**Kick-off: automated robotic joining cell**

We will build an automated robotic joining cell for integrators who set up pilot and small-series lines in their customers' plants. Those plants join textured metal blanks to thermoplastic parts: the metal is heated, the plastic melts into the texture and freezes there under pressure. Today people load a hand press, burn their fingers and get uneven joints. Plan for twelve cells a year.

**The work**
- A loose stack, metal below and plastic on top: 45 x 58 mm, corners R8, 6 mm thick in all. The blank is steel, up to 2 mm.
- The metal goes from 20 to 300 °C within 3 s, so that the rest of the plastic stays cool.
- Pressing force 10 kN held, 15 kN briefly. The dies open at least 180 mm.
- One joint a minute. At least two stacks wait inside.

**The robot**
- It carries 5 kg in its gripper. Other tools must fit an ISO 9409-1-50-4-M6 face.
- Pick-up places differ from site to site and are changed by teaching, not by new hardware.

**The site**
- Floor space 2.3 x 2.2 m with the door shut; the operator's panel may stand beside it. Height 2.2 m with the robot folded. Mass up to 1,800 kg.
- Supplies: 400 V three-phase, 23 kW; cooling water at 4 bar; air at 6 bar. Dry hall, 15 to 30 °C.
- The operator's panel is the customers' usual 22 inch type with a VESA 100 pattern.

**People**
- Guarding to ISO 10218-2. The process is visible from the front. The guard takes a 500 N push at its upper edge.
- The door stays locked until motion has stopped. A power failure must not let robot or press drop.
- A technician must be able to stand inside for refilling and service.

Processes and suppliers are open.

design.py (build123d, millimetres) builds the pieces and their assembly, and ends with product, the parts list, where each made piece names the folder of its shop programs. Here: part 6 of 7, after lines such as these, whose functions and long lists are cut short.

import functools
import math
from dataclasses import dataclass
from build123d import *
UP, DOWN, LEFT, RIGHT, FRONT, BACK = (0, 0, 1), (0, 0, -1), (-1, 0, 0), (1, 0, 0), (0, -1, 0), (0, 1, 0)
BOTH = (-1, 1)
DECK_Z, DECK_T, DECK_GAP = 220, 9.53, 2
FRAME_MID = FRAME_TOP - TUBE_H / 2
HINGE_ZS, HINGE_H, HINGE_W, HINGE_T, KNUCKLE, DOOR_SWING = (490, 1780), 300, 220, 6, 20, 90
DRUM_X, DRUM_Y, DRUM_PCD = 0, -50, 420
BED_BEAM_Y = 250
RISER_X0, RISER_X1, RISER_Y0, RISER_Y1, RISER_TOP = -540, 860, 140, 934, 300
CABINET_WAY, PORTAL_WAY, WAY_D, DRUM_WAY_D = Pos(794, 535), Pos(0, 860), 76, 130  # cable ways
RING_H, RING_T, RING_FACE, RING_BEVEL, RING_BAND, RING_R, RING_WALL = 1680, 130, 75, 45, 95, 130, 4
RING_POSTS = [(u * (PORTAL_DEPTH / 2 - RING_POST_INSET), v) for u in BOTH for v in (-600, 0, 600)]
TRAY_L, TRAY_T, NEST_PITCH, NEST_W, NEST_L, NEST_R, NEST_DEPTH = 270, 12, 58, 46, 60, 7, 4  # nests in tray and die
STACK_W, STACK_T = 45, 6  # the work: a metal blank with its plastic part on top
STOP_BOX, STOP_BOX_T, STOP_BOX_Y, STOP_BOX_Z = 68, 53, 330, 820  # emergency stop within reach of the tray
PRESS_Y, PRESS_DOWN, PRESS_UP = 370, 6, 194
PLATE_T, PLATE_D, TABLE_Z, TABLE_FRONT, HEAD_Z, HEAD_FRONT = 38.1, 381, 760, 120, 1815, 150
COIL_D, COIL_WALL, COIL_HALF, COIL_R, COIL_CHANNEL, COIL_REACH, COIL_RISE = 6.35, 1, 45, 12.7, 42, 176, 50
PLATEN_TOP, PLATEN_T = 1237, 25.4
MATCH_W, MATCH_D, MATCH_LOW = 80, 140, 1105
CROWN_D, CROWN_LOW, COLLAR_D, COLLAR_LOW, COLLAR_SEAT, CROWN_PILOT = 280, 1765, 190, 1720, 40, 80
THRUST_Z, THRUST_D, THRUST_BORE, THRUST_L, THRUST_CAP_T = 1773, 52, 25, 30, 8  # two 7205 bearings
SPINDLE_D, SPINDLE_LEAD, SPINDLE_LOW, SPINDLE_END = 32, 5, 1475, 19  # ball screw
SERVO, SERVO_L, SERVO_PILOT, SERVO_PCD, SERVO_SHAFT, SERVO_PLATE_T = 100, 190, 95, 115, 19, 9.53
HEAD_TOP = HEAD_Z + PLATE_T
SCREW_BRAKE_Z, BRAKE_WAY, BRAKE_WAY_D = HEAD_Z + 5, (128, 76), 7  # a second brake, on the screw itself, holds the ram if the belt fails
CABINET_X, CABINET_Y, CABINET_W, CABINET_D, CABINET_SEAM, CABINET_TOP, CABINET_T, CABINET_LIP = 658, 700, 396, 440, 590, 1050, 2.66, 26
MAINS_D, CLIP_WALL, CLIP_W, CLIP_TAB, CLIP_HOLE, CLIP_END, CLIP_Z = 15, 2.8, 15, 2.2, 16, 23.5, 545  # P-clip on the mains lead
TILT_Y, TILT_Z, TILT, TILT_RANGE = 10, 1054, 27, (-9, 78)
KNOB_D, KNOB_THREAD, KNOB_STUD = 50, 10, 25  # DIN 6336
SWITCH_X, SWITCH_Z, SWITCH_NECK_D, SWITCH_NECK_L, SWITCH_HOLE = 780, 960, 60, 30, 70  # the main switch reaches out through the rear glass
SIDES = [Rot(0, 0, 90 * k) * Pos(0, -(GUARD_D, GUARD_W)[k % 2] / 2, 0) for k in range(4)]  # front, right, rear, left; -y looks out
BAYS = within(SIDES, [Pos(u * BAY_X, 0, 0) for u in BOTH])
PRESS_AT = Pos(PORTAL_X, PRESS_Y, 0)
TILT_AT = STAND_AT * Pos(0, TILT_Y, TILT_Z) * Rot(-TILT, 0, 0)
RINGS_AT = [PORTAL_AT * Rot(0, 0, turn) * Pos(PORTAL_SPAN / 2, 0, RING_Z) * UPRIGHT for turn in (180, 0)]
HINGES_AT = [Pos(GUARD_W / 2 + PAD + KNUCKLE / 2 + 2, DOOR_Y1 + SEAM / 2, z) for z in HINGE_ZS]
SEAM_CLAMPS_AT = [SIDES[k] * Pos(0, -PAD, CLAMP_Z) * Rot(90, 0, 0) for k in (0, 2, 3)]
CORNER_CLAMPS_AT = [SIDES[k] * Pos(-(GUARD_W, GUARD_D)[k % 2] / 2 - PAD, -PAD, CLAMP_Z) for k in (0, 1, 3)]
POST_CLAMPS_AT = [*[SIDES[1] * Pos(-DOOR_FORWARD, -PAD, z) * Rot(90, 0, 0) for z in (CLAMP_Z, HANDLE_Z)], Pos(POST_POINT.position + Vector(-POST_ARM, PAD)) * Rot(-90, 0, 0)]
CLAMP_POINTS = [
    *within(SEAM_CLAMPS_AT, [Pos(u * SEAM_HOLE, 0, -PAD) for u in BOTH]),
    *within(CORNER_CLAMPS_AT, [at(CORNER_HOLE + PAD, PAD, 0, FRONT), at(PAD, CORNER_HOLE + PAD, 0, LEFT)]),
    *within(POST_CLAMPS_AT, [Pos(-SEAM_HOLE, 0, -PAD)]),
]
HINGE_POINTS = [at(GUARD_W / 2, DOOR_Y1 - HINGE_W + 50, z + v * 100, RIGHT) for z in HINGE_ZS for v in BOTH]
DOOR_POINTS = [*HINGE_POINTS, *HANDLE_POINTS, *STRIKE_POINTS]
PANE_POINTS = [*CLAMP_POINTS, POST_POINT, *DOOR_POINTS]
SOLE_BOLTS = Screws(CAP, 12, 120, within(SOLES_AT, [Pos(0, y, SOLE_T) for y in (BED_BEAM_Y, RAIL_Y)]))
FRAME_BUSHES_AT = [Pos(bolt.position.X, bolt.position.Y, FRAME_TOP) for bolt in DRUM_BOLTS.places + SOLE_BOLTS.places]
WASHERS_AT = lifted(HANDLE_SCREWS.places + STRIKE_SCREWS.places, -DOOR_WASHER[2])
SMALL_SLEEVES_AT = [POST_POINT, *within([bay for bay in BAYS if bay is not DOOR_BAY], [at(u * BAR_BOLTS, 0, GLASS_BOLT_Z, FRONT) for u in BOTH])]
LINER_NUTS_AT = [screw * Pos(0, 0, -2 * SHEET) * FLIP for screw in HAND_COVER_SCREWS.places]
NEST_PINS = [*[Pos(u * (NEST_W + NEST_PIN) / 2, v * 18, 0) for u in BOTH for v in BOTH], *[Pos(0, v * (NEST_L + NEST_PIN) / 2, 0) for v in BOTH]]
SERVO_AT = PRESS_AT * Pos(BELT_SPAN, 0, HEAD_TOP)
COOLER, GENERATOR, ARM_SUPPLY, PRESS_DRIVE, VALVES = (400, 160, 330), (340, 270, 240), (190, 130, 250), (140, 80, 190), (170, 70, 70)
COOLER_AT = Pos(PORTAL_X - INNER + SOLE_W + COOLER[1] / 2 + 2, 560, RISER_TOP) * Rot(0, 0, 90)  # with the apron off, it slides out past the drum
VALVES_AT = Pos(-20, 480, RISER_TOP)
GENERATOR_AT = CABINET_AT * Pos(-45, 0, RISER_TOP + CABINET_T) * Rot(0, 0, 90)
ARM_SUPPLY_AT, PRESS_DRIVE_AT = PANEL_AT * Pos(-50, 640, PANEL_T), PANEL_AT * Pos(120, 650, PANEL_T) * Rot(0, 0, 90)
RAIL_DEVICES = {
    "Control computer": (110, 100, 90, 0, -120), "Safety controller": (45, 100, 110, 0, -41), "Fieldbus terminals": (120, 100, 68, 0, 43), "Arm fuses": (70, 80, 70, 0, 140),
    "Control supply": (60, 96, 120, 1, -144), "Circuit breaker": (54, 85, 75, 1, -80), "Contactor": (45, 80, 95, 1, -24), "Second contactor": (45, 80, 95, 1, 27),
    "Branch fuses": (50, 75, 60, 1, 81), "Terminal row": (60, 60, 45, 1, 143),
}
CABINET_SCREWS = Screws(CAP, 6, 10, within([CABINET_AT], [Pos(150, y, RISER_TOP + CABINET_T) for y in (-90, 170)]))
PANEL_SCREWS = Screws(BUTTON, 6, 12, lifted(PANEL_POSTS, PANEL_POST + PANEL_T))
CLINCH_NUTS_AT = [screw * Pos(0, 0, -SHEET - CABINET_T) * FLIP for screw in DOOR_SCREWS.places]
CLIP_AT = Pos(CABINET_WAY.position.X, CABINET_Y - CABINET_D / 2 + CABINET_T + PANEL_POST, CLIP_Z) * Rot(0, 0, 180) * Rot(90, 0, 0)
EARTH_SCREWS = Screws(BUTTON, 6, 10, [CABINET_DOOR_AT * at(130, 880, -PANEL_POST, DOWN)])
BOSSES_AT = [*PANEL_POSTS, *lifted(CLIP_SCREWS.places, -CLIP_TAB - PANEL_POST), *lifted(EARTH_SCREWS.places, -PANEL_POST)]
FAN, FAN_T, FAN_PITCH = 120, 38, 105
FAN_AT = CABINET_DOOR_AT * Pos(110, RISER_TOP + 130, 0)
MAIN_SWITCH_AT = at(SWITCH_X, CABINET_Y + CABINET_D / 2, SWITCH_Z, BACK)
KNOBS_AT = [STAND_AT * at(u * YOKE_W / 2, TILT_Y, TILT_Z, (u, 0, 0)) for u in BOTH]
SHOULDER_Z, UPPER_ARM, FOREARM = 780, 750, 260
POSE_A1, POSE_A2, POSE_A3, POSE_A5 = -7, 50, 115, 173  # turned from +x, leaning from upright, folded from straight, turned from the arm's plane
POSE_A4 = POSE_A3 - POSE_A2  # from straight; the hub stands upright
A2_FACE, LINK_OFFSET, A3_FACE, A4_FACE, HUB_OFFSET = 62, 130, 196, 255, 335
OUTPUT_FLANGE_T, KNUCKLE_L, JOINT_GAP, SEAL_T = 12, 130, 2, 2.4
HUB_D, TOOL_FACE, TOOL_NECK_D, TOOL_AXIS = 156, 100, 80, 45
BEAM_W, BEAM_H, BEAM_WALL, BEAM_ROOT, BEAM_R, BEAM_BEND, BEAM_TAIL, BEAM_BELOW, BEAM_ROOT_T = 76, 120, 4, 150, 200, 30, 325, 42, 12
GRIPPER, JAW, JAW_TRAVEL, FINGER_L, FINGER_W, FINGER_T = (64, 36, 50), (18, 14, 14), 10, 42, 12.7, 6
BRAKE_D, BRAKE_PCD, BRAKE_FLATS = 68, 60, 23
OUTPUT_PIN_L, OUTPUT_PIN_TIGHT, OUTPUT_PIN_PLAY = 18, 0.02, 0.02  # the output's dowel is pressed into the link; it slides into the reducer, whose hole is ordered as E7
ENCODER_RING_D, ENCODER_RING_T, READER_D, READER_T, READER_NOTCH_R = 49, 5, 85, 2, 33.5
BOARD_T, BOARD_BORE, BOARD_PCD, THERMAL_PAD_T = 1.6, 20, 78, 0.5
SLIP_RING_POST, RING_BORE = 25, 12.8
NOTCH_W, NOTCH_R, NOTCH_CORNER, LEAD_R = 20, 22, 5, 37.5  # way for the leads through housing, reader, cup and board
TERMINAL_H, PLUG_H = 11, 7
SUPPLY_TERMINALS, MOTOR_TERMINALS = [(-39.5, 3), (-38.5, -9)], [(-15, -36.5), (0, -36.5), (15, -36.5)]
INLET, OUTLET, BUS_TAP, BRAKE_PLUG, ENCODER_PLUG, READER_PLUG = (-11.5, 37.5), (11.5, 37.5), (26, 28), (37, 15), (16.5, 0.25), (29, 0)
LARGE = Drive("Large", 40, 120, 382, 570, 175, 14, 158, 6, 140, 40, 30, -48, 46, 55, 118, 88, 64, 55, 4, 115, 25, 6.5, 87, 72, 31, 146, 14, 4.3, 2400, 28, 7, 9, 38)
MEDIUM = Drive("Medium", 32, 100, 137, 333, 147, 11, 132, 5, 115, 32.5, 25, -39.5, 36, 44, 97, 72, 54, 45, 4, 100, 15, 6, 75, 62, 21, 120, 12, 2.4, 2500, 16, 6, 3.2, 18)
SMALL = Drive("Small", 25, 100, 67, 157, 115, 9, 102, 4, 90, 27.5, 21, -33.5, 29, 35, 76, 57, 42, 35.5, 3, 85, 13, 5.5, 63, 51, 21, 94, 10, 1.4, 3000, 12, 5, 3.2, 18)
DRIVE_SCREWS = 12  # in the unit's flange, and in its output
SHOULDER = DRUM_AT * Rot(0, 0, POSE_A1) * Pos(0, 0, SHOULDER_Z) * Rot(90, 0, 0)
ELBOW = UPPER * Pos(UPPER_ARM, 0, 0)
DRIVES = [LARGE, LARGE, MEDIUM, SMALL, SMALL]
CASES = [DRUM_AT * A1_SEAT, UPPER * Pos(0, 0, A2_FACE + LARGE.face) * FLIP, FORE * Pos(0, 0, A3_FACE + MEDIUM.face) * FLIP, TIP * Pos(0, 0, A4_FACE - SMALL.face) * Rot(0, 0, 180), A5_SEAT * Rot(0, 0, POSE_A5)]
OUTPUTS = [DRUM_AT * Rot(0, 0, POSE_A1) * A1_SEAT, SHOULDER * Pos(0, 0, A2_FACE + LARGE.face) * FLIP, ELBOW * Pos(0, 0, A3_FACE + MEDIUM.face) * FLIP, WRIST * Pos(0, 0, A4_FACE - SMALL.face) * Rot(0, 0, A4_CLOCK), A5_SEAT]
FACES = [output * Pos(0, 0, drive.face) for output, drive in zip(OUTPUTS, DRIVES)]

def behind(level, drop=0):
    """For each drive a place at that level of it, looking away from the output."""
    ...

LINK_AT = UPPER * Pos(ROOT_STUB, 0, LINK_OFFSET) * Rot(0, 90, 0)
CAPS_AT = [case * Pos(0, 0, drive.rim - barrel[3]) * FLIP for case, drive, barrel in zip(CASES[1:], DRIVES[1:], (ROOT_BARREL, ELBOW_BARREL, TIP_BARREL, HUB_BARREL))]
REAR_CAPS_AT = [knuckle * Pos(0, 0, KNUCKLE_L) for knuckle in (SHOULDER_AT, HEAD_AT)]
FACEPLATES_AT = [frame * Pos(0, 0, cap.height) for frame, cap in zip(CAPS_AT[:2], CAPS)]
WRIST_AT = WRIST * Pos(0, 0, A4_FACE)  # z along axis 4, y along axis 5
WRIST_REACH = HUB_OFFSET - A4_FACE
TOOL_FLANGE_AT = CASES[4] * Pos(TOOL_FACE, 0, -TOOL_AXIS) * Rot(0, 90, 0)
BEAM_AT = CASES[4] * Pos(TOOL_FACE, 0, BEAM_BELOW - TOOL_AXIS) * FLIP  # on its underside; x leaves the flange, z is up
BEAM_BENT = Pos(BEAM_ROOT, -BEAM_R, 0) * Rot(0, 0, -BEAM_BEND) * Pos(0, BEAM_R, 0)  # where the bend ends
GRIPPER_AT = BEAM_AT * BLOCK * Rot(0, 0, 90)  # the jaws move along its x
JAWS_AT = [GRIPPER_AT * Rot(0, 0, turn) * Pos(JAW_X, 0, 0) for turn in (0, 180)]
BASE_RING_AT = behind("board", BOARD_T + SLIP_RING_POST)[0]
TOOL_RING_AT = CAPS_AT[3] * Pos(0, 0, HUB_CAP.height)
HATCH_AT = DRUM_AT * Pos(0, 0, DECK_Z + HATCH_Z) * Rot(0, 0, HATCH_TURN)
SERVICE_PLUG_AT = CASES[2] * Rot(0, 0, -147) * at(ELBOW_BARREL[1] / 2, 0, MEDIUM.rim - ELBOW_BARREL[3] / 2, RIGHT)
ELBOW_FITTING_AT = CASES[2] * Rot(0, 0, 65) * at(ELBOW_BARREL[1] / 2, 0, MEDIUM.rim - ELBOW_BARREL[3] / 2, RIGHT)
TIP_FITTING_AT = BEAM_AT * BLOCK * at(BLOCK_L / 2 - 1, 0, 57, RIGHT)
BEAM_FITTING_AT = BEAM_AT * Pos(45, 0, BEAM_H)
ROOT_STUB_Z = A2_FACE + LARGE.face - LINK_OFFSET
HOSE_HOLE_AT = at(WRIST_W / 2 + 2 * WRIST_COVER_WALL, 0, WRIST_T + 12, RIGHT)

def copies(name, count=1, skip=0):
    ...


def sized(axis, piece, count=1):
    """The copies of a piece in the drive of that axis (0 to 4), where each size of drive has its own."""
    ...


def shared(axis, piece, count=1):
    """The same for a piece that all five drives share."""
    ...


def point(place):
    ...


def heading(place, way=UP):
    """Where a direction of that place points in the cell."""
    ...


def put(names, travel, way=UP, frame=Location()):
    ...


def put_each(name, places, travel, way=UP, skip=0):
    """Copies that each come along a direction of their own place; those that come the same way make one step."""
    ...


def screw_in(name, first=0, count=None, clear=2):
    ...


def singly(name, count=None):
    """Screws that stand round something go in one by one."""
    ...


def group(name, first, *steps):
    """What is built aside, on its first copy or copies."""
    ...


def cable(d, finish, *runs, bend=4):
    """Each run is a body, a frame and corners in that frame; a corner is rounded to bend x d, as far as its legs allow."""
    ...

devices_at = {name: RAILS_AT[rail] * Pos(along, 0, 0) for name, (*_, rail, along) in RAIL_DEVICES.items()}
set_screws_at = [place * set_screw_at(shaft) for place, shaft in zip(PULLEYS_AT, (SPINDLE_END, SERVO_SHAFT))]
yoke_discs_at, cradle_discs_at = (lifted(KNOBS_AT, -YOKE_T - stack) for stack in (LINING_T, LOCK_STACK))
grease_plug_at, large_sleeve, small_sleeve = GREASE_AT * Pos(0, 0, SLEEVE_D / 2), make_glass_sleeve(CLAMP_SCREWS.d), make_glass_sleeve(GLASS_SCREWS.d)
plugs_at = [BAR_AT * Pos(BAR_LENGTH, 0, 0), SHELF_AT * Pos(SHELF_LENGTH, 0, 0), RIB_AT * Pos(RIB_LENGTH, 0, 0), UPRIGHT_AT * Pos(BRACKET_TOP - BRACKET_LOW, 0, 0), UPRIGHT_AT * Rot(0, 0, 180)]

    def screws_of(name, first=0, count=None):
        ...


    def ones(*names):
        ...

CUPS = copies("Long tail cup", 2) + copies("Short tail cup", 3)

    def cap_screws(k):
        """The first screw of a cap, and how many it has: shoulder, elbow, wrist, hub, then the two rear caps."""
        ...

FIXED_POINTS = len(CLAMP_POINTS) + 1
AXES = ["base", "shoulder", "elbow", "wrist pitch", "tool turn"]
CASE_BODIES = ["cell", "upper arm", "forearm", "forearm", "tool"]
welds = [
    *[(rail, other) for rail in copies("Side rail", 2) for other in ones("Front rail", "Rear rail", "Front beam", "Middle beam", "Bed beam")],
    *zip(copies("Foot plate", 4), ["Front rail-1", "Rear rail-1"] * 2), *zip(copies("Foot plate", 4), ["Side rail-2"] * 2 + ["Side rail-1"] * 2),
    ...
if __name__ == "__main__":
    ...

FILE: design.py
    # Round seats are set with retaining compound, the nest's ceramics with high-temperature cement, and the inductor is potted; all are called glue
    glued = [
        *zip(copies("LED tape", 4), ["Front light guide-1", "Side light guide-1", "Front light guide-2", "Side light guide-2"]),
        *[(post, f"Portal ring-{k + 1}") for k in range(2) for post in copies("Ring post", len(RING_POSTS), k * len(RING_POSTS))],
        ones("Touch glass", "Screen"), ones("Inductor", "Upper die"), ones("Flux concentrator", "Upper die"), ones("Shoulder", "Neck"), ones("Link root", "Long link"), ones("Link head", "Long link"),
        *[(lining, "Yoke-1") for lining in copies("Yoke lock disc", 2)], *[(ceramic, "Lower die-1") for ceramic in ones("Nest tile") + copies("Nest pin", len(NEST_PINS))],
        ones("Shoulder seal", "Link root"), ones("Elbow seal", "Forearm"), ones("Wrist seal", "Forearm"), ones("Hub seal", "Hub"),
        *[sized(axis, a) + sized(axis, b) for axis in range(5) for a, b in (("stator", "motor housing"), ("rotor", "rotor shaft"), ("tube flange", "reducer output"), ("cable tube", "tube flange"))],
        *[shared(axis, a) + sized(axis, b) for axis in range(5) for a, b in (("Tail bearing inner", "rotor shaft"), ("Tail bearing outer", "motor housing"))],
    ]
    pressed = [
        *zip(copies("Bar plug", 2), ones("Bracket bar", "Bracket shelf")), ones("Rib plug", "Bracket rib"), *[(plug, "Bracket post-1") for plug in copies("Post plug", 2)],
        *[(bush, "Stand post-1") for bush in copies("Cable bush", 2)], ("Cable bush-3", "Rear right deck-1"), ones("Tool pin", "Hub"), *zip(copies("Clinch nut", len(CLINCH_NUTS_AT)), ones("Cabinet base", "Cabinet top", "Cabinet top", *["Cabinet back"] * 3)),
        *[(nut, "Liner-1") for nut in copies("Liner nut", len(LINER_NUTS_AT))], ones("Grease plug", "Sleeve"),
        *zip(copies("Rest pin", 4), ["Side frame-1"] * 2 + ["Side frame-2"] * 2), *zip(copies("Flange pin", 5), ones("Drive plate", "Link root", "Forearm", "Forearm", "Hub")),
        *zip(copies("Output pin", 5), ones("Turret", "Shoulder", "Link head", "Wrist", "Wrist")),
        *[shared(axis, "Tube bearing inner") + sized(axis, "cable tube") for axis in range(5)],
    ]
    clipped = [(f"{name}-1", f"Top-hat rail-{sizes[3] + 1}") for name, sizes in RAIL_DEVICES.items()]
    joins = [[a, b, kind] for kind, pairs in (("weld", welds), ("glue", glued), ("press", pressed), ("clamp", clipped)) for a, b in pairs]

    # ------------------------------------------------------------ joints

    def hinge(name, on, moves, frame, way=UP, **more):
        return {"name": name, "type": "hinge", "on": on, "moves": moves, "at": point(frame), "axis": heading(frame, way), **more}

    def slide(name, on, moves, frame, way, low, high):
        return {"name": name, "type": "slide", "on": on, "moves": moves, "at": point(frame), "axis": heading(frame, way), "range": [low, high]}

    A2_RANGE, A3_RANGE, A4_RANGE = 100, 150, 120  # each way from straight
    joints = [
        hinge("base", "cell", "turret", FACES[0]),
        hinge("shoulder", "turret", "upper arm", FACES[1], DOWN, range=[POSE_A2 - A2_RANGE, POSE_A2 + A2_RANGE]),
        hinge("elbow", "upper arm", "forearm", FACES[2], DOWN, range=[-POSE_A3 - A3_RANGE, A3_RANGE - POSE_A3]),
        hinge("wrist pitch", "forearm", "wrist", FACES[3], range=[POSE_A4 - A4_RANGE, POSE_A4 + A4_RANGE]),
        hinge("tool turn", "wrist", "tool", FACES[4], DOWN),
        *[hinge(f"{name} rotor", body, f"{name} rotor", case) for name, body, case in zip(AXES, CASE_BODIES, CASES)],
        *[slide(f"jaw {k + 1}", "tool", f"jaw {k + 1}", place, RIGHT, -JAW_TRAVEL / 2, JAW_TRAVEL / 2) for k, place in enumerate(JAWS_AT)],
        slide("press", "cell", "ram", PRESS_AT * Pos(0, 0, PLATEN_TOP), UP, -PRESS_DOWN, PRESS_UP),
        hinge("press screw", "cell", "press screw", PRESS_AT * Pos(0, 0, THRUST_Z + THRUST_L / 2)),
        hinge("press rotor", "cell", "press rotor", SERVO_AT),
        hinge("door", "cell", "door", HINGES_AT[0], range=[0, DOOR_SWING], holds_by="hand"),  # shut, the lock's spring holds it
        hinge("screen tilt", "cell", "screen", TILT_AT, RIGHT, range=list(TILT_RANGE), holds_by=ones("Yoke lock disc", "Cradle lock disc")),
    ]
    stops = [{"joint": joint, "at": where, "between": between} for joint, where, between in (
        ("press", -PRESS_DOWN, ones("Upper die", "Lower die")), ("press", PRESS_UP, ones("Platen", "Wiper")),
        ("door", 0, ones("Door strike", "Door lock")), ("door", DOOR_SWING, ones("Hinge door leaf", "Hinge post leaf")),
        ("screen tilt", TILT_RANGE[0], ones("Cradle", "Yoke")), ("screen tilt", TILT_RANGE[1], ones("Screen", "Yoke")),
        *[(f"jaw {k}", u * JAW_TRAVEL / 2, [f"Gripper jaw-{k}", "Gripper body-1"]) for k in (1, 2) for u in BOTH],
    )]
    couples = [
        *[{"follows": f"{name} rotor", "drive": name, "ratio": -DRIVES[axis].ratio, "between": sized(axis, "reducer input") + sized(axis, "reducer output"), "unit": True} for axis, name in enumerate(AXES)],
        {"follows": "press screw", "drive": "press", "ratio": -360 / SPINDLE_LEAD, "between": ones("Ball screw", "Ball nut"), "unit": True},
        {"follows": "press rotor", "drive": "press screw", "between": ones("Motor pulley", "Screw pulley"), "belt": "Belt-1"},
    ]
    # An arm's joint is rated at the lesser of its reducer and its motor.
    # The arm reaches further than the guard, and the portal stands in the base's circle. Each board's second processor sends its joint's output angle to the safety controller,
    # which cuts the torque and closes the brakes before a link or the tool comes within 100 of the glass, or the base leaves the 240 degrees that are clear of the portal.
    drives = [
        *[{"joint": name, "by": sized(axis, "stator") + sized(axis, "rotor"), "rated": drive.holds, "peak": drive.peak, "speed": drive.speed, "brake": True}
          for axis, (name, drive) in enumerate(zip(AXES, DRIVES))],
        {"joint": "press", "by": ones("Servo", "Servo rotor"), "rated": 10000, "peak": 15000, "speed": 120, "brake": True},
        *[{"joint": f"jaw {k}", "by": ["Gripper body-1", f"Gripper jaw-{k}"], "rated": 200, "peak": 200, "speed": 50} for k in (1, 2)],
    ]

    # ------------------------------------------------------------ order of assembly

    def drive_steps(axis):
        """Builds a drive aside, as the group 'drive 1' to 'drive 5'."""
        case, drive, n = CASES[axis], DRIVES[axis], axis + 1
        nth = DRIVES[:axis].count(drive)
        behind_it = lambda names, travel: put(names, travel, DOWN, case)
        set_ring = lambda ring, way: put(shared(axis, f"{ring} ring screw"), 20, way, case)
        return [
            group(f"rotor {n}", sized(axis, "rotor shaft"), behind_it(sized(axis, "rotor"), 100)),
            group(f"stator {n}", sized(axis, "motor housing"), put(sized(axis, "stator"), 90, UP, case)),
            group(f"tube {n}", sized(axis, "cable tube"), put(sized(axis, "tube flange"), 15, UP, case)),
            group(f"drive {n}", sized(axis, "reducer housing") + sized(axis, "reducer output") + sized(axis, "reducer input"),
                  behind_it(f"@rotor {n}", 10), *screw_in(f"{drive.label} rotor screw", 6 * nth, 6),
                  behind_it(shared(axis, "Tail bearing inner") + shared(axis, "Tail bearing outer"), 60), behind_it(f"@stator {n}", 150),
                  behind_it(sized(axis, "brake") + sized(axis, "brake disc"), 50), *screw_in(f"{drive.label} brake screw", 3 * nth, 3), behind_it(shared(axis, "Motor encoder ring"), 10), set_ring("Motor", RIGHT),
                  put(f"@tube {n}", 210, UP, case), behind_it(sized(axis, "reader post", 3), 10), behind_it(shared(axis, "Encoder reader"), 20),
                  behind_it(shared(axis, "Output encoder ring"), 20), set_ring("Output", LEFT), behind_it(CUPS[axis], 70), *screw_in("Cup screw", 3 * axis, 3),
                  behind_it(shared(axis, "Tube bearing inner") + shared(axis, "Tube bearing outer"), 15),
                  behind_it(shared(axis, "Thermal pad"), 10), behind_it(shared(axis, "Drive board"), 10),
                  *(screw_in("Board screw", 3 * axis, 3) if axis else [behind_it(copies("Slip ring post", 3), 10), behind_it(ones("Base slip ring stator", "Base slip ring rotor"), 40), *screw_in("Board screw", 0, 3)])),
        ]

    def seat_drive(axis):
        return [put(shared(axis, "Flange pin"), 45, UP, CASES[axis]), put(f"@drive {axis + 1}", 255, UP, CASES[axis]),
                *screw_in(f"{DRIVES[axis].label} flange screw", DRIVE_SCREWS * DRIVES[:axis].count(DRIVES[axis]), DRIVE_SCREWS)]

    def pin_link(link, *axes):
        """A bare link gets its dowels on the press, with an anvil behind its flange, so that no reducer's bearing takes the force."""
        return group(link.lower(), f"{link}-1", *[put(shared(axis, "Output pin"), OUTPUT_PIN_L, DOWN, FACES[axis]) for axis in axes])

    def couple_output(axis, clear=2):
        ring = [put(f"Load ring-{axis + 1}", KNUCKLE_L, UP, FACES[axis])] if DRIVES[axis] is LARGE else []
        return ring + screw_in(f"{DRIVES[axis].label} output screw", DRIVE_SCREWS * DRIVES[:axis].count(DRIVES[axis]), DRIVE_SCREWS, clear)

    def close_cap(copy, k):
        return [put(copy, 60, UP, (CAPS_AT + REAR_CAPS_AT)[k]), *screw_in(*cap_screws(k), clear=20)]

    def face_off(k):
        return [put(f"Faceplate-{k + 1}", 5, UP, FACEPLATES_AT[k]), *screw_in("Faceplate screw", k, 1)]

    def inward(names, side, travel=40):
        return put(names, travel, FRONT, SIDES[side])

    door_pads = slice(FIXED_POINTS, None)
    order = [
        group("frame", "Front rail-1", put(copies("Side rail", 2), 130), put(ones("Rear rail", "Front beam", "Middle beam", "Bed beam"), 130), put(copies("Foot plate", 4), 20, DOWN),
              put(copies("Frame bush", len(FRAME_BUSHES_AT)), 30)),
        *[group(f"foot {k + 1}", f"Levelling foot-{k + 1}", put(f"Foot nut-{k + 1}", 115)) for k in range(4)],
        group("plinth", "@frame", *[put(f"@foot {k + 1}", 105, DOWN) for k in range(4)]),
        {"put": ["@plinth"]},
        put(ones("Front left deck", "Front right deck", "Rear left deck", "Rear right deck"), 20), *screw_in("Deck screw"), put("Cable bush-3", 15),
        group("drum", "Drum shell-1", put("Drum foot-1", 15, DOWN), put("Drum flange-1", 15)),
        put("@drum", 50), *screw_in("Drum bolt"),
        put(copies("Riser post", 4), 20), put("Riser-1", 180), put("Portal grommet-1", 15),
        *[group(f"leg {k}", f"Side frame-{k}", put(f"Sole-{k}", 20, way), put(copies("Rest pin", 2, 2 * k - 2), 15, way)) for k, way in ((1, RIGHT), (2, LEFT))],
        # The sole bolts stay slack until the table, on its rest pins, and the head plate, on the columns, have drawn the legs to size.
        put("@leg 1", 20), put("@leg 2", 20), *screw_in("Sole bolt"), put(ones("Stop box", "Stop box button"), 10, LEFT), *screw_in("Stop box screw", clear=STOP_BOX_T),
        put("Cooler-1", 20), *screw_in("Cooler screw"), put("Valve terminal-1", 20), *screw_in("Valve screw"), put("Apron-1", 60, FRONT), *screw_in("Apron screw"),
        group("lower die", "Lower die-1", put("Nest tile-1", 20), put(copies("Nest pin", len(NEST_PINS)), 20)),
        group("anvil", "Anvil-1", put(ones("Pyrometer", "Die air fitting"), 130, DOWN), put("@lower die", 20), put(copies("Die washer", 4), 15), *screw_in("Die screw", 0, 4)),
        group("table", "Table-1", put("Pedestal-1", 10), put("@anvil", 10), *screw_in("Anvil bolt"), put(copies("Guide column", 2), 10), *screw_in("Column bolt", 0, 2)),
        put("@table", 1300), *screw_in("Table bolt"),
        group("sleeve", "Sleeve-1", put("Wiper-1", 25, DOWN), *screw_in("Wiper screw"), put("Grease plug-1", 8, UP, grease_plug_at)),
        group("upper die", "Upper die-1", put("Inductor-1", 30), put("Flux concentrator-1", 30)),
        group("servo", ones("Servo", "Servo rotor"), put("Servo plate-1", 50), *screw_in("Servo screw"), put("Motor pulley-1", 35), *put_each("Set screw", set_screws_at[1:], 10, skip=1)),
        group("head", "Crown-1", put(ones("Thrust bearing inner", "Thrust bearing outer"), 90, DOWN), put("Thrust cap-1", 60, DOWN), *screw_in("Thrust cap screw"),
              put(ones("Ball screw", "Ball nut"), 190, DOWN), put("Lock nut-1", 100), put("Ram-1", 70, DOWN), *screw_in("Ball nut screw"),
              put("@sleeve", 540, DOWN), *screw_in("Sleeve screw"),
              put("Platen-1", 10, DOWN), *screw_in("Ram screw"), put(copies("Ball bush", 2), 70), *screw_in("Bush screw"),
              put("Load cell-1", 10, DOWN), *screw_in("Load cell screw"), put("Head body-1", 50, DOWN), *screw_in("Head body screw"),
              put("Matching unit-1", 10, DOWN), *screw_in("Matching unit screw"), put("@upper die", 50, DOWN), put(copies("Die washer", 4, 4), 15, DOWN), *screw_in("Die screw", 4),
              put(ones("Screw brake", "Screw brake disc"), 80), *screw_in("Screw brake screw"), put("Brake spacer-1", 60),
              put("Head plate-1", 90), *singly("Crown bolt"), put(copies("Limit switch", 2), 12, BACK), put("Screw pulley-1", 35), *put_each("Set screw", set_screws_at[:1], 10),
              put("@servo", 200), *screw_in("Tension screw"), put("Belt-1", 25)),
        put("@head", 950), *screw_in("Head bolt"), *screw_in("Column bolt", 2), put(copies("Belt guard post", 2), 12), put("Belt guard-1", 55), *screw_in("Belt guard screw"),
        *[group(f"ring {k + 1}", f"Portal ring-{k + 1}", put(copies("Ring post", len(RING_POSTS), k * len(RING_POSTS)), RING_T, DOWN, frame)) for k, frame in enumerate(RINGS_AT)],
        *[put(f"@ring {k + 1}", 20, UP, frame) for k, frame in enumerate(RINGS_AT)], *singly("Ring screw"),
        group("liner", "Liner-1", put(copies("Liner nut", len(LINER_NUTS_AT)), 10, LEFT), put("Hand cover-1", 10, RIGHT), *screw_in("Hand cover screw")),
        put(copies("Liner post", 4), 12, RIGHT), put("@liner", 40, RIGHT), *screw_in("Liner screw"),
        put("Hood-1", 180), *screw_in("Hood screw"), put("Back wall-1", 10, BACK), *screw_in("Wall screw"),
        *[step for axis in range(5) for step in drive_steps(axis)],
        put("Drive plate-1", 20), *screw_in("Drive plate bolt"), *seat_drive(0),
        put(copies("Step post", 4), 12), put("Drum step-1", 110), *screw_in("Step screw"), put("Drum hatch-1", 20, RIGHT, HATCH_AT), *screw_in("Hatch screw"),
        pin_link("Turret", 0), pin_link("Shoulder", 1), pin_link("Link head", 2), pin_link("Wrist", 3, 4),
        put("@turret", 80), *couple_output(0), put("Neck-1", 10), *screw_in("Neck screw"), put("@shoulder", 35), *screw_in("Spigot screw", 0, 4),
        group("upper arm", "Link root-1", *seat_drive(1), put("Shoulder seal-1", 20, UP, CASES[1]),
              put("Long link-1", 35, UP, LINK_AT), put("@link head", 35, UP, LINK_AT), *screw_in("Spigot screw", 4)),
        put("@upper arm", 20, UP, SHOULDER), *couple_output(1, KNUCKLE_L),
        group("forearm", "Forearm-1", *seat_drive(2), *seat_drive(3), put("Elbow seal-1", 20, UP, CASES[2]), put("Wrist seal-1", 20, UP, CASES[3]),
              put("Service socket-1", 12, UP, SERVICE_PLUG_AT), put("Hose fitting-1", 12, UP, ELBOW_FITTING_AT)),
        put("@forearm", 20, UP, SHOULDER), *couple_output(2, KNUCKLE_L),
        put("@wrist", 20, UP, SHOULDER), *couple_output(3),
        group("hub", "Hub-1", *seat_drive(4), put("Hub seal-1", 20, UP, CASES[4]), put(ones("Tool pilot", "Tool pin"), 12, UP, TOOL_FLANGE_AT)),
        put("@hub", 20), *couple_output(4),
        group("hub cap", "Hub cap-1", put(ones("Tool slip ring stator", "Tool slip ring rotor"), 45), *screw_in("Slip ring screw")),
        # The leads are drawn through the open joints one by one, the plugged ones first; then the caps go on. The hub's is the first, as its slip ring's leads run to the wrist's board too.
        *close_cap("@hub cap", 3),
        *close_cap("Shoulder cap-1", 0), *face_off(0), *close_cap("Rear cap-1", 4), *close_cap("Elbow cap-1", 1), *face_off(1), *close_cap("Rear cap-2", 5), *close_cap("Wrist cap-1", 2),
        put("Wrist cover-1", 100, DOWN), *screw_in("Wrist cover screw"),
        put("Tool beam-1", 15, UP, TOOL_FLANGE_AT), {"put": screws_of("Tool screw"), "path": [heading(TOOL_FLANGE_AT, (0, 0, 30)), [0, 0, -100]]}, *put_each("Hose fitting", [BEAM_FITTING_AT, TIP_FITTING_AT], 12, skip=1),
        group("gripper", ["Gripper body-1", *copies("Gripper jaw", 2)], put("Gripper plate-1", 20, DOWN), *screw_in("Gripper screw"), put(copies("Finger", 2), 10, DOWN), *screw_in("Finger screw")),
        put("@gripper", 60, DOWN), *screw_in("Gripper plate screw", clear=60), put("Beam cover-1", 10, DOWN), *screw_in("Beam cover screw"),
        group("bracket", "Bracket post-1", put(ones("Bracket bar", "Bracket shelf"), 10, RIGHT), put("Bracket rib-1", 10, DOWN), put("Cleat-1", 10, BACK), put("Nut plate-1", 100, RIGHT), *screw_in("Cleat screw", 2),
              *put_each("Bar plug", plugs_at[:2], 12, RIGHT), put("Rib plug-1", 12, RIGHT), *put_each("Post plug", plugs_at[3:], 12, RIGHT), put("Tray-1", 10), *screw_in("Tray screw")),
        put("@bracket", 80, FRONT), {"put": screws_of("Cleat screw", 0, 2), "path": [[60, 0, 0], [0, 0, 80], [0, -250, 0]]},
        group("cabinet", "Cabinet base-1", put("Cabinet top-1", 10), put("Cabinet back-1", 30, BACK), put(copies("Clinch nut", len(CLINCH_NUTS_AT)), 10, LEFT),
              *put_each("Cabinet boss", BOSSES_AT[:-1], 10), put("Cabinet floor-1", 10, DOWN), put("Cabinet lid-1", 10)),
        put("@cabinet", 20), put("Generator-1", 380, RIGHT), {"put": screws_of("Generator screw"), "path": [[0, 0, 260], [400, 0, 0]]}, *screw_in("Cabinet screw"),
        put("Cabinet grommet-1", 15), put("Mains clip-1", 20, BACK), *screw_in("Clip screw"),
        group("panel", "Mounting plate-1", put([*copies("Top-hat rail", 2), *ones("Arm supply", "Press drive")], 10, RIGHT), *screw_in("Rail screw"), *screw_in("Unit screw"),
              put(ones(*RAIL_DEVICES), 10, RIGHT)),
        put("@panel", 380, RIGHT), *screw_in("Mounting plate screw"), put("Main switch-1", 45, BACK), put("Switch nut-1", 45, FRONT),
        group("cabinet door", "Cabinet door-1", put(f"Cabinet boss-{len(BOSSES_AT)}", 10, LEFT), *screw_in("Earth screw"), put("Cabinet fan-1", 10, LEFT), *screw_in("Fan screw")),
        put("@cabinet door", 50, RIGHT), *screw_in("Cabinet door screw"),
        group("lock post", "Lock post-1", put("Post foot-1", 10, DOWN), put(ones("Door lock", "Lock stop button"), 10, LEFT), *screw_in("Lock screw")),
        group("hinge post", "Hinge post-1", put("Post foot-2", 10, DOWN)),
        put("@lock post", 20), put("@hinge post", 20), *singly("Post screw"),
        *put_each("Setting bar", BAYS, 10, FRONT), *screw_in("Setting bar screw"), *put_each("Glazing strip", BAYS, 10, FRONT, skip=len(BAYS)), put(f"Inner pad-{FIXED_POINTS}", 10, BACK),
        inward(copies("Side pane", 2), 3), inward(ones("Post pane", "Door sill"), 1), inward(copies("End pane", 2), 0), inward(["End pane-3", "Switch pane-1"], 2, 60),
        *put_each("Large glass sleeve", CLAMP_POINTS, 12), *put_each("Small glass sleeve", SMALL_SLEEVES_AT, 12), put("Seam clip-1", 10, RIGHT), *screw_in("Seam clip screw"),
        *put_each("Glazing strip", BAYS, 10, FRONT), *put_each("Pane bar", BAYS, 10, FRONT), *screw_in("Glass screw"),
        *put_each("Outer pad", PANE_POINTS[:FIXED_POINTS], 10), *put_each("Seam clamp", SEAM_CLAMPS_AT, 10), *put_each("Corner clamp", CORNER_CLAMPS_AT, 10, (-1, -1, 0)),
        *put_each("Post clamp", POST_CLAMPS_AT, 10), *screw_in("Post clamp screw"), *screw_in("Pane screw"),
        put(copies("Inner pad", len(CLAMP_POINTS)), 120), put(copies("Button", len(CLAMP_POINTS)), 120), *screw_in("Clamp screw"),
        group("door", "Door pane-1", *put_each("Large glass sleeve", DOOR_POINTS, 12, UP, len(CLAMP_POINTS)),
              *put_each("Outer pad", PANE_POINTS[door_pads], 10, UP, FIXED_POINTS), *put_each("Inner pad", PANE_POINTS[door_pads], 10, DOWN, FIXED_POINTS),
              *[put([f"Hinge post leaf-{k}", f"Hinge door leaf-{k}"], 10, RIGHT) for k in (1, 2)], *put_each("Button", HINGE_POINTS, 10, DOWN, len(CLAMP_POINTS)), *screw_in("Leaf screw"),
              put("Door handle-1", 10, RIGHT), *put_each("Door washer", WASHERS_AT, 10), *screw_in("Handle screw"), put("Door strike-1", 10, LEFT), *screw_in("Strike screw")),
        put("@door", 100, RIGHT), *screw_in("Hinge screw"),
        *[group(f"skirt {k + 1}", f"Front skirt-{k + 1}", put(copies("Skirt corner", 2, 2 * k), 150)) for k in range(2)],
        inward("Side skirt-1", 1), inward("Side skirt-2", 3), inward("@skirt 1", 0, 50), inward("@skirt 2", 2, 50),
        *[group(f"light {k + 1}", f"{('Front', 'Side')[k % 2]} light guide-{k // 2 + 1}", put(f"LED tape-{k + 1}", 10, BACK, SIDES[k])) for k in range(4)],
        *[inward(f"@light {k + 1}", k, 45) for k in range(4)], *[inward(f"{('Front', 'Side')[k % 2]} ledge-{k // 2 + 1}", k, 45) for k in range(4)], *[step for k in range(4) for step in screw_in("Ledge screw", 4 * k, 4)],
        group("cradle", "Cradle-1", *put_each("Cradle lock disc", cradle_discs_at, 10)),
        group("screen", ones("Screen", "Touch glass"), put("@cradle", 70, DOWN, TILT_AT), *screw_in("Screen screw")),
        group("terminal", "Stand foot-1", put("Stand post-1", 10), put("Yoke-1", 10), *put_each("Yoke lock disc", yoke_discs_at, 10, DOWN), put("Yoke grommet-1", 15),
              put(copies("Cable bush", 2), 10, BACK), put("Stop button-1", 50), put("Switch nut-2", 45, DOWN), put("@screen", 60),
              *put_each("Tilt knob", KNOBS_AT, KNOB_STUD + 2)),
        put("@terminal", 50, LEFT),
    ]


    def pose(*angles, **more):
        return {**dict(zip(AXES, angles)), **more}

    def jaws(gap):
        return {"jaw 1": gap, "jaw 2": gap}

    BEFORE_TRAY, ROUND_LEG = (-65, -4, -40, 44, 35), (-65, -4, -40, 44, -13)  # the long link stays raised while the elbow passes the front panes
    ABOVE_TRAY, AT_TRAY = (-107.2, -27.8, -36.8, 64.6, 47.2), (-107.2, -31.25, -31.5, 62.75, 47.2)
    BEFORE_PRESS, ABOVE_DIE, AT_DIE = (-108, -26, 28, -2, -12), (-123.2, -26.4, 31.4, -5, 15.2), (-123.2, -27, 33.1, -6.1, 15.2)
    JAWS_OPEN, JAWS_SHUT = jaws(JAW_TRAVEL / 2), jaws((STACK_W - NEST_W) / 2)
    show = [
        {"move": pose(*BEFORE_TRAY, press=PRESS_UP / 2, **JAWS_OPEN), "seconds": 1},
        {"move": pose(*ABOVE_TRAY, press=PRESS_UP - 2), "seconds": 0.9},
        {"move": pose(*AT_TRAY), "seconds": 0.3},
        {"move": JAWS_SHUT, "seconds": 0.2},
        {"move": pose(*ABOVE_TRAY), "seconds": 0.3},
        {"move": pose(*BEFORE_TRAY), "seconds": 0.7},
        {"move": pose(*ROUND_LEG), "seconds": 0.6},
        {"move": pose(*BEFORE_PRESS), "seconds": 0.9},
        {"move": pose(*ABOVE_DIE), "seconds": 0.6},
        {"move": pose(*AT_DIE), "seconds": 0.4},
        {"move": JAWS_OPEN, "seconds": 0.2},
        {"move": pose(*ABOVE_DIE), "seconds": 0.2},
        {"move": pose(*BEFORE_PRESS), "seconds": 0.6},
        {"move": pose(*ROUND_LEG), "seconds": 0.9},
        {"move": pose(0, 0, 0, 0, 0, press=STACK_T - NEST_DEPTH - PRESS_DOWN), "seconds": 1.7},
    ]

    # ------------------------------------------------------------ cables and hoses

    def board(axis, *corners):
        """Corners over the parts' side of a drive's board."""
        return (CASE_BODIES[axis], behind("board", BOARD_T)[axis], *corners)

    def onto(axis, spot, rise, height=TERMINAL_H):
        """Down onto a terminal or into a socket."""
        return board(axis, (*spot, rise), (*spot, height))

    def off(axis, spot, rise, height=TERMINAL_H):
        return board(axis, (*spot, height), (*spot, rise))

    def drive_leads(axis):
        """Motor, brake and encoder leads of one drive; they reach the board through its notch."""
        drive = DRIVES[axis]
        level, rise = lambda z: drive.board - BOARD_T - z, 3.2 * drive.lead_d
        return [
            cable(drive.lead_d, "orange rubber", board(axis, (LEAD_R, 0, level(drive.stack_top - drive.stack - drive.winding)), (LEAD_R, 0, rise), (20, -25, rise), (*MOTOR_TERMINALS[1], TERMINAL_H + 2))),
            cable(2, "black rubber", board(axis, (BRAKE_D / 2 - 3, 6, level(drive.back - drive.brake_l)), (LEAD_R, 6, level(drive.reader) - 1), (LEAD_R, 3, 14)), onto(axis, BRAKE_PLUG, 14, PLUG_H)),
            cable(2, "grey rubber", board(axis, (*READER_PLUG, level(drive.reader - READER_T - 4)), (*READER_PLUG, 14)), onto(axis, ENCODER_PLUG, 14, PLUG_H)),
        ]

    # Six leads lie side by side in a cable tube: the forearm's two cores, the control lead, the hose, and the shoulder's two cores.
    CORE_D, CONTROL_D, RISE = 3.4, 4, 26
    FOREARM_WAYS, CONTROL_WAY, HOSE_WAY, SHOULDER_WAYS = (0, 1), 2, 3, (4, 5)

    def in_tube(way):
        return tuple(Vector((RING_BORE - CONTROL_D) / 2 - 0.2, 0).rotate(Axis.Z, 60 * way))[:2]

    def to_shoulder(way, rise=RISE):
        """From the base's slip ring, out over the shoulder's board."""
        (a, b), top = in_tube(way), A2_FACE + LARGE.face - LARGE.board + BOARD_T
        return [("turret", SHOULDER, (a, BASE_RING_AT.position.Z + 2 - SHOULDER_Z, b), (a, -b, b), (a, -b, top)), ("upper arm", SHOULDER, (a, -b, top + rise))]

    def to_elbow(way, start=RISE, rise=RISE):
        """From over the shoulder's board, past the motor and along the link."""
        (a, b), top = in_tube(way), A3_FACE + MEDIUM.face - MEDIUM.board + BOARD_T
        return [board(1, (67, -3 * a, start)), ("upper arm", CASES[1], (67, 3 * a, -62), (130, 3 * a, ROOT_STUB_Z)),
                ("upper arm", ELBOW, (-b, a, LINK_OFFSET + b), (-b, a, top)), ("forearm", ELBOW, (-b, a, top + rise))]

    def to_wrist(y):
        """From over the elbow's board, in at the window of the wrist's tail cup."""
        return [board(2, (60, y, RISE)), ("forearm", CASES[2], (60, -y, -60), (140, -y, -11)), ("forearm", CASES[3], (53, y, -40), (53, y, -70), (49.5, y, -82), (42.5, y, -94)), board(3, (42.5, -y, RISE))]

    def to_hub(way):
        """From over the wrist's board to the tool's slip ring."""
        (a, b), top, ring = in_tube(way), SMALL.board - BOARD_T - SMALL.face, (WRIST_AT.inverse() * TOOL_RING_AT).position.Y - 14
        return [("forearm", WRIST_AT, (a, b, top - RISE)), ("wrist", WRIST_AT, (a, b, top), (a, b, WRIST_REACH - b), (a, ring, WRIST_REACH - b))]

    def chain(d, finish, way, y, into, out_of, height):
        """A lead that passes from board to board beyond the elbow, and through the tool's slip ring."""
        return [cable(d, finish, off(2, out_of, RISE, height), *to_wrist(y), onto(3, into, RISE, height)), cable(d, finish, off(3, out_of, RISE, height), *to_hub(way)),
                cable(d, finish, ("tool", TOOL_RING_AT, (*tuple(Vector(into).normalized() * 11)[:2], -9)), board(4, (*into, height + 2)))]

    def through_beam(y):
        return [("tool", BEAM_AT, (BEAM_ROOT + 50, y, BEAM_BELOW)), ("tool", BEAM_AT * BEAM_BENT, (BEAM_TAIL - 30, y, 57))]

    def terminal_of(name, y=0, z=0):
        """A point on the face of a unit in the cabinet."""
        frame, depth = (devices_at[name], RAIL_DEVICES[name][2] + 4) if name in RAIL_DEVICES else {"Arm supply": (ARM_SUPPLY_AT, ARM_SUPPLY[2]), "Press drive": (PRESS_DRIVE_AT, PRESS_DRIVE[2])}[name]
        return point(Pos(depth, y, z) * frame)

    def generator(y, z):
        return point(GENERATOR_AT * Pos(y, -GENERATOR[1] / 2, z))

    def cooler(y, z):
        """The last two corners of a line to the cooler's free side."""
        return [point(COOLER_AT * Pos(y, -COOLER[1] / 2 - out, z)) for out in (120, 0)]

    def valve(x):
        return [point(VALVES_AT * Pos(x, VALVES[1] / 2 + out, VALVES[2] - 10)) for out in (80, 0)]

    # The thick cables have their lanes in the middle of the cable ways, and the thin ones lie in turn round the rim.
    rim_lanes = (tuple(Vector(WAY_D / 2 - 7, 0).rotate(Axis.Z, 14 * k - 35))[:2] for k in range(18))
    UNDER_RISER = (DECK_Z + RISER_TOP) / 2 - 15

    def in_way(way, lane, *levels):
        return [point(way * Pos(*lane, z)) for z in levels]

    def from_cabinet(source, level, *corners, lane=None):
        """From a unit's face down through the cabinet's floor."""
        top, low = in_way(CABINET_WAY, lane or next(rim_lanes), source[2] - 90, level)
        return ("cell", Location(), source, (top[0], *source[1:]), top, low, *corners)

    def to_portal(source, height, *corners, lane=None):
        """On under the riser, and up at the portal's back."""
        lane = lane or next(rim_lanes)
        return from_cabinet(source, UNDER_RISER, *in_way(PORTAL_WAY, lane, UNDER_RISER, height), *corners, lane=lane)

    def from_floor(x, lane, *corners):
        """A hose from the works, up through the deck and into the portal."""
        return ("cell", Location(), (x, 1000, 5), (x, 660, 5), *in_way(CABINET_WAY, lane, 5, UNDER_RISER), *in_way(PORTAL_WAY, lane, UNDER_RISER, corners[0][2]), *corners)

    def link(a, b, d=4):
        """A wire in the cabinet, from face to face."""
        x = max(a[0], b[0], terminal_of("Control supply")[0]) + 20 + 3 * d
        return cable(d, "black rubber", ("cell", Location(), a, (x, a[1], a[2]), (x, b[1], b[2]), b))

    def to_drum(x):
        """From under the cabinet through the frame's beams to the base's slip ring."""
        return (600, BED_BEAM_Y + 120 + x, FRAME_MID), (x, BED_BEAM_Y + 120 + x, FRAME_MID), (x, DRUM_Y, FRAME_MID), (x, DRUM_Y, BASE_RING_AT.position.Z - 55)

    def to_ram(height, x, z):
        """A hanging loop that follows the platen, to the back of the matching unit."""
        return [("cell", PRESS_AT, (x, 290, height)), ("ram", PRESS_AT, (x, 290, z - 170), (x, 150, z - 170), (x, 150, z), (x, MATCH_D / 2, z))]

    def into_anvil(x, end):
        """Up through the table and the pedestal."""
        return [("cell", PRESS_AT, (x, 0, TABLE_Z - PLATE_T - 25), (x, 0, TABLE_Z + 40)), ("cell", end, (0, 0, 80), (0, 0, 20))]

    switch_back, purge_lane = point(MAIN_SWITCH_AT * Pos(0, 0, -CABINET_T - 40)), next(rim_lanes)
    mains_x, mains_y, _ = point(CLIP_AT * Pos(0, 0, MAINS_D / 2 + CLIP_WALL))
    RUBBER, CONTROL, HOSE, WATER, EARTH = "black rubber", "grey rubber", "#15161b plastic", "blue plastic", "#9bb52a plastic"

    def earth(y, screw, *corners):
        """From the earth block to a screw's head."""
        start = terminal_of("Terminal row", y, -12)
        return cable(5.5, EARTH, ("cell", Location(), start, (start[0] + 100, *start[1:]), *corners, point(screw * Pos(0, 0, 25)), point(screw * Pos(0, 0, 4))))

    # Supply rails
    #   400 V three-phase, 37 A at most, 6 mm2: mains lead, main switch, circuit breaker (40 A), terminal row. From there through 6 A fuses the cooler (1 A) and the 24 V supply;
    #     through two safety contactors in series the generator (24 A), and on through 16 A fuses and 1.5 mm2 the press drive (4 A) and the arm's supply (8 A).
    #   Earth, 6 mm2: each 400 V cable has its earth core; mounting plate, cabinet, cabinet door, and portal with base frame each have a lead of their own.
    #   48 V, 90 A, on 25 mm2 to the arm fuses. Three pairs of 4 mm2 leave them at 40 A each: one to the base's board, and through the base slip ring one to the shoulder's
    #     and one to the elbow's, wrist's and hub's. A pair's ring lugs share a board's terminals, so that no board carries the next one's current; each bridge has a 30 A fuse.
    #     The motors take 28, 28, 16, 12 and 12 A all day, and 44, 44, 32, 19 and 19 A for a second; at rated torque and full speed that is 25, 25, 15, 10 and 10 A from the rail.
    #   24 V, limited to 10 A, from the control supply: computer, terminal, safety controller, fieldbus terminals, valves, cabinet fan, door lock and LED tapes.
    #     Through a 2 A fuse it joins the bus and the two torque-off channels in the arm's six-core control lead; its return is the 0 V of the 48 V rail.
    #     Each board feeds its logic, its two encoders (5 V) and its brake (24 V, 0.5 A) from whichever rail is higher, so that with the contactors open the arm keeps its position
    #     and one brake at a time can be freed, by the lock's key and the enabling switch. The boards' fused bus taps feed the gripper (0.5 A) and the service socket.
    # The press drive feeds the servo, its brake and its encoder in one cable, and the screw's brake in another. Load cell, pyrometer and limit switches go to the fieldbus terminals,
    #   which also command the press drive, the valves and the generator.
    # The three stop buttons (terminal, door, tray), the door lock with its key and enabling switch, and the cooler's flow switch go to the safety controller on two channels.
    #   It opens both contactors and watches their mirror contacts, takes the generator's enable and the drives' torque-off inputs away, and the brakes close. The cooler runs on.
    cables = [
        cable(MAINS_D, RUBBER, ("cell", Location(), (700, 1000, 8), (700, 640, 8), (mains_x, mains_y, 60), (mains_x, mains_y, 860), (SWITCH_X, 640, SWITCH_Z), switch_back)),
        cable(12, RUBBER, ("cell", Location(), switch_back, (SWITCH_X - 20, 760, 1000), (700, terminal_of("Circuit breaker")[1], 1000), terminal_of("Circuit breaker", 0, 15))),
        link(terminal_of("Circuit breaker", 0, -12), terminal_of("Terminal row", -22, 8), 12),
        link(terminal_of("Terminal row", -8, 8), terminal_of("Contactor", 0, 14), 12),
        link(terminal_of("Contactor", -14, -14), terminal_of("Second contactor", 14, 14), 12),
        link(terminal_of("Second contactor", 0, -14), generator(100, 200), 13),
        link(terminal_of("Second contactor", -14, -14), terminal_of("Branch fuses", 0, 14), 10),
        link(terminal_of("Terminal row", 20, 8), terminal_of("Branch fuses", 15, 14), 10),
        link(terminal_of("Branch fuses", 6, -14), terminal_of("Control supply", 0, 15), 8),
        link(terminal_of("Branch fuses", -18, -14), terminal_of("Arm supply", 30, 45), 8),
        link(terminal_of("Branch fuses", -6, -14), terminal_of("Press drive", 0, 55), 8),
        *[link(terminal_of("Arm supply", y + 50, 45), terminal_of("Arm fuses", y - 25, 14), 9) for y in (10, 30)],
        earth(10, PANEL_SCREWS.places[-1]),
        earth(15, EARTH_SCREWS.places[0]),
        earth(20, CABINET_SCREWS.places[1], (790, 890, 700), (800, 890, 400)),
        cable(5.5, EARTH, to_portal(terminal_of("Terminal row", 25, -12), RISER_TOP + 60, point(SOLE_BOLTS.places[-1] * Pos(0, 0, 47)), point(SOLE_BOLTS.places[-1] * Pos(0, 0, 12)))),
        link(terminal_of("Control supply", -15, -15), terminal_of("Control computer", -30, 10)),
        link(terminal_of("Control supply", 15, -15), terminal_of("Safety controller", -10, 15)),
        link(terminal_of("Control supply", 5, -20), terminal_of("Arm fuses", 25, 14)),
        link(terminal_of("Control computer", 30, 0), terminal_of("Fieldbus terminals", -45, 0), 5),
        link(terminal_of("Control computer", -10, -15), terminal_of("Arm fuses", 28, 0)),
        link(terminal_of("Safety controller", -14, -15), terminal_of("Arm fuses", 28, -12)),  # bus and both torque-off channels
        link(terminal_of("Safety controller", -7, -20), terminal_of("Press drive", -20, 30), 3),
        link(terminal_of("Safety controller", 0, 20), terminal_of("Contactor", 15, 0), 3),
        link(terminal_of("Safety controller", 10, 15), terminal_of("Second contactor", 15, 0), 3),
        link(terminal_of("Safety controller", 16, -20), generator(50, 210), 3),
        link(terminal_of("Fieldbus terminals", -45, -15), terminal_of("Press drive", 20, 30)),
        link(terminal_of("Fieldbus terminals", 32, -15), generator(70, 210)),
        cable(4, RUBBER, to_portal(terminal_of("Fieldbus terminals", 45, -15), valve(60)[0][2], *valve(60))),
        cable(8, HOSE, from_floor(730, (-19, 13), *valve(-60))),  # the works' air, 6 bar
        cable(3, RUBBER, ("cell", Location(), terminal_of("Control supply", 22, 8), (800, 600, 993), (800, 780, 600), point(FAN_AT * Pos(0, FAN / 2 + 40, -FAN_T / 2)), point(FAN_AT * Pos(0, FAN / 2, -FAN_T / 2)))),
        # Arm
        cable(14, RUBBER, from_cabinet(terminal_of("Arm fuses", -10, -14), FRAME_MID, *to_drum(5), lane=(-15, -2))),
        *[cable(CORE_D, RUBBER, ("cell", BASE_RING_AT, (*terminal, 0)), board(0, (*terminal, TERMINAL_H))) for terminal in SUPPLY_TERMINALS],
        *[cable(CORE_D, RUBBER, *to_shoulder(way), onto(1, terminal, RISE)) for way, terminal in zip(SHOULDER_WAYS, SUPPLY_TERMINALS)],
        *[cable(CORE_D, RUBBER, *to_shoulder(way, RISE + 8), *to_elbow(way, RISE + 8), onto(2, terminal, RISE)) for way, terminal in zip(FOREARM_WAYS, SUPPLY_TERMINALS)],
        *[lead for way, y, terminal in zip(FOREARM_WAYS, (-6.5, 6.5), SUPPLY_TERMINALS) for lead in chain(CORE_D, RUBBER, way, y, terminal, terminal, TERMINAL_H)],
        cable(CONTROL_D, CONTROL, ("cell", BASE_RING_AT, (*INLET, 0)), board(0, (*INLET, PLUG_H))),
        cable(CONTROL_D, CONTROL, *to_shoulder(CONTROL_WAY), onto(1, INLET, RISE, PLUG_H)),
        cable(CONTROL_D, CONTROL, off(1, OUTLET, RISE, PLUG_H), *to_elbow(CONTROL_WAY), onto(2, INLET, RISE, PLUG_H)),
        *chain(CONTROL_D, CONTROL, CONTROL_WAY, 0, INLET, OUTLET, PLUG_H),
        cable(3, CONTROL, off(4, BUS_TAP, 16, PLUG_H), board(4, (53, 0, 14)), ("tool", CASES[4], (53, 0, -TOOL_AXIS), (TOOL_FACE + 20, 0, -TOOL_AXIS)), *through_beam(0),
              ("tool", GRIPPER_AT, (0, 40, 30), (0, GRIPPER[1] / 2, 30))),
        cable(3, CONTROL, ("forearm", SERVICE_PLUG_AT, (0, 0, -8), (0, 0, -33)), board(2, (-49, 32, 18)), onto(2, BUS_TAP, 18, PLUG_H)),
        *[lead for axis in range(5) for lead in drive_leads(axis)],
        # Purge air, which keeps dust out of the gripper's guides: inside the arm as far as the elbow, then in three short loops.
        # The elbow's loop has the slack for the wrist's whole range in a bow to the front. It lies low enough for the beam to pass over it, and needs no clips
        cable(6, HOSE, ("cell", Location(), *valve(20)[::-1], *in_way(PORTAL_WAY, purge_lane, valve(20)[0][2], UNDER_RISER), *in_way(CABINET_WAY, purge_lane, UNDER_RISER, FRAME_MID), *to_drum(-7))),
        cable(4, HOSE, *to_shoulder(HOSE_WAY, RISE + 14), *to_elbow(HOSE_WAY, RISE + 14, RISE + 4), board(2, (25, -54, RISE + 4)), ("forearm", ELBOW_FITTING_AT, (0, 0, -32), (0, 0, -7))),
        cable(5, HOSE, ("forearm", ELBOW_FITTING_AT, (0, 0, 20), (0, 0, 65)), ("forearm", WRIST_AT, (230, 45, 130)), ("wrist", WRIST_AT, (120, 20, 130)),
              ("wrist", WRIST_AT * HOSE_HOLE_AT, (0, 0, 70), (0, 0, -10)), bend=16),
        cable(4, HOSE, ("wrist", WRIST_AT * HOSE_HOLE_AT, (0, 0, -10), (0, 0, -25)), ("wrist", WRIST_AT, (-4, 0, WRIST_REACH - 3)), ("wrist", OUTPUTS[4], (-4, 0, SMALL.face + OUTPUT_FLANGE_T), (-4, 0, SMALL.board + 8))),
        cable(4, HOSE, ("tool", TOOL_RING_AT, (-9, 0, 22), (-75, 0, 22), (-75, -80, 12), (60, -80, 12)), ("tool", BEAM_FITTING_AT, (0, 0, 55), (0, 0, 20)), bend=14),
        cable(4, HOSE, ("tool", BEAM_FITTING_AT, (0, 0, -7), (0, 0, -40)), *through_beam(10), ("tool", TIP_FITTING_AT, (0, 0, -25), (0, 0, -7))),
        cable(4, HOSE, ("tool", TIP_FITTING_AT, (0, 0, 20), (0, 0, 58)), ("tool", GRIPPER_AT, (80, -105, 57), (80, -95, 12), (0, -75, -32), (0, -31, -32), (0, -31, 20), (0, -GRIPPER[1] / 2, 20)), bend=7),
        # Press
        cable(10, "orange rubber", to_portal(terminal_of("Press drive", 0, -50), SERVO_AT.position.Z - 110, point(SERVO_AT * Pos(0, SERVO / 2, -110)), lane=(0, 3))),
        cable(3, RUBBER, to_portal(terminal_of("Press drive", 20, -50), CROWN_LOW - 40),
              ("cell", PRESS_AT, (80, 200, CROWN_LOW - 40), (*BRAKE_WAY, CROWN_LOW - 40), (*BRAKE_WAY, HEAD_TOP + 12), (16, 24, HEAD_TOP + 12), (16, 24, SCREW_BRAKE_Z + SMALL.brake_l))),
        cable(14, RUBBER, to_portal(generator(-20, 170), 1400, lane=(15, -3)), *to_ram(1400, COIL_REACH + 28, MATCH_LOW + 20)),
        *[cable(8, WATER, ("cell", Location(), *cooler(y, 300)[::-1], (x, 880, RISER_TOP + 300), (x, 880, 1380)), *to_ram(1380, COIL_REACH + side, MATCH_LOW + 42))
          for x, y, side in ((-58, 120, 26), (-88, 150, 14))],
        *[cable(8, WATER, to_portal(generator(y, 150), RISER_TOP + z, *cooler(150, z), lane=lane)) for y, lane, z in ((20, (-9, 11), 220), (50, (9, 11), 250))],
        *[cable(10, WATER, from_floor(x, lane, *cooler(120, z))) for x, lane, z in ((750, (-5, 20), 160), (770, (6, 20), 190))],  # the works' cooling water, in and out
        cable(7, RUBBER, to_portal(terminal_of("Branch fuses", 18, -14), RISER_TOP + 100, *cooler(120, 100))),
        cable(4, RUBBER, to_portal(terminal_of("Safety controller", -16, -5), RISER_TOP + 130, *cooler(150, 130))),
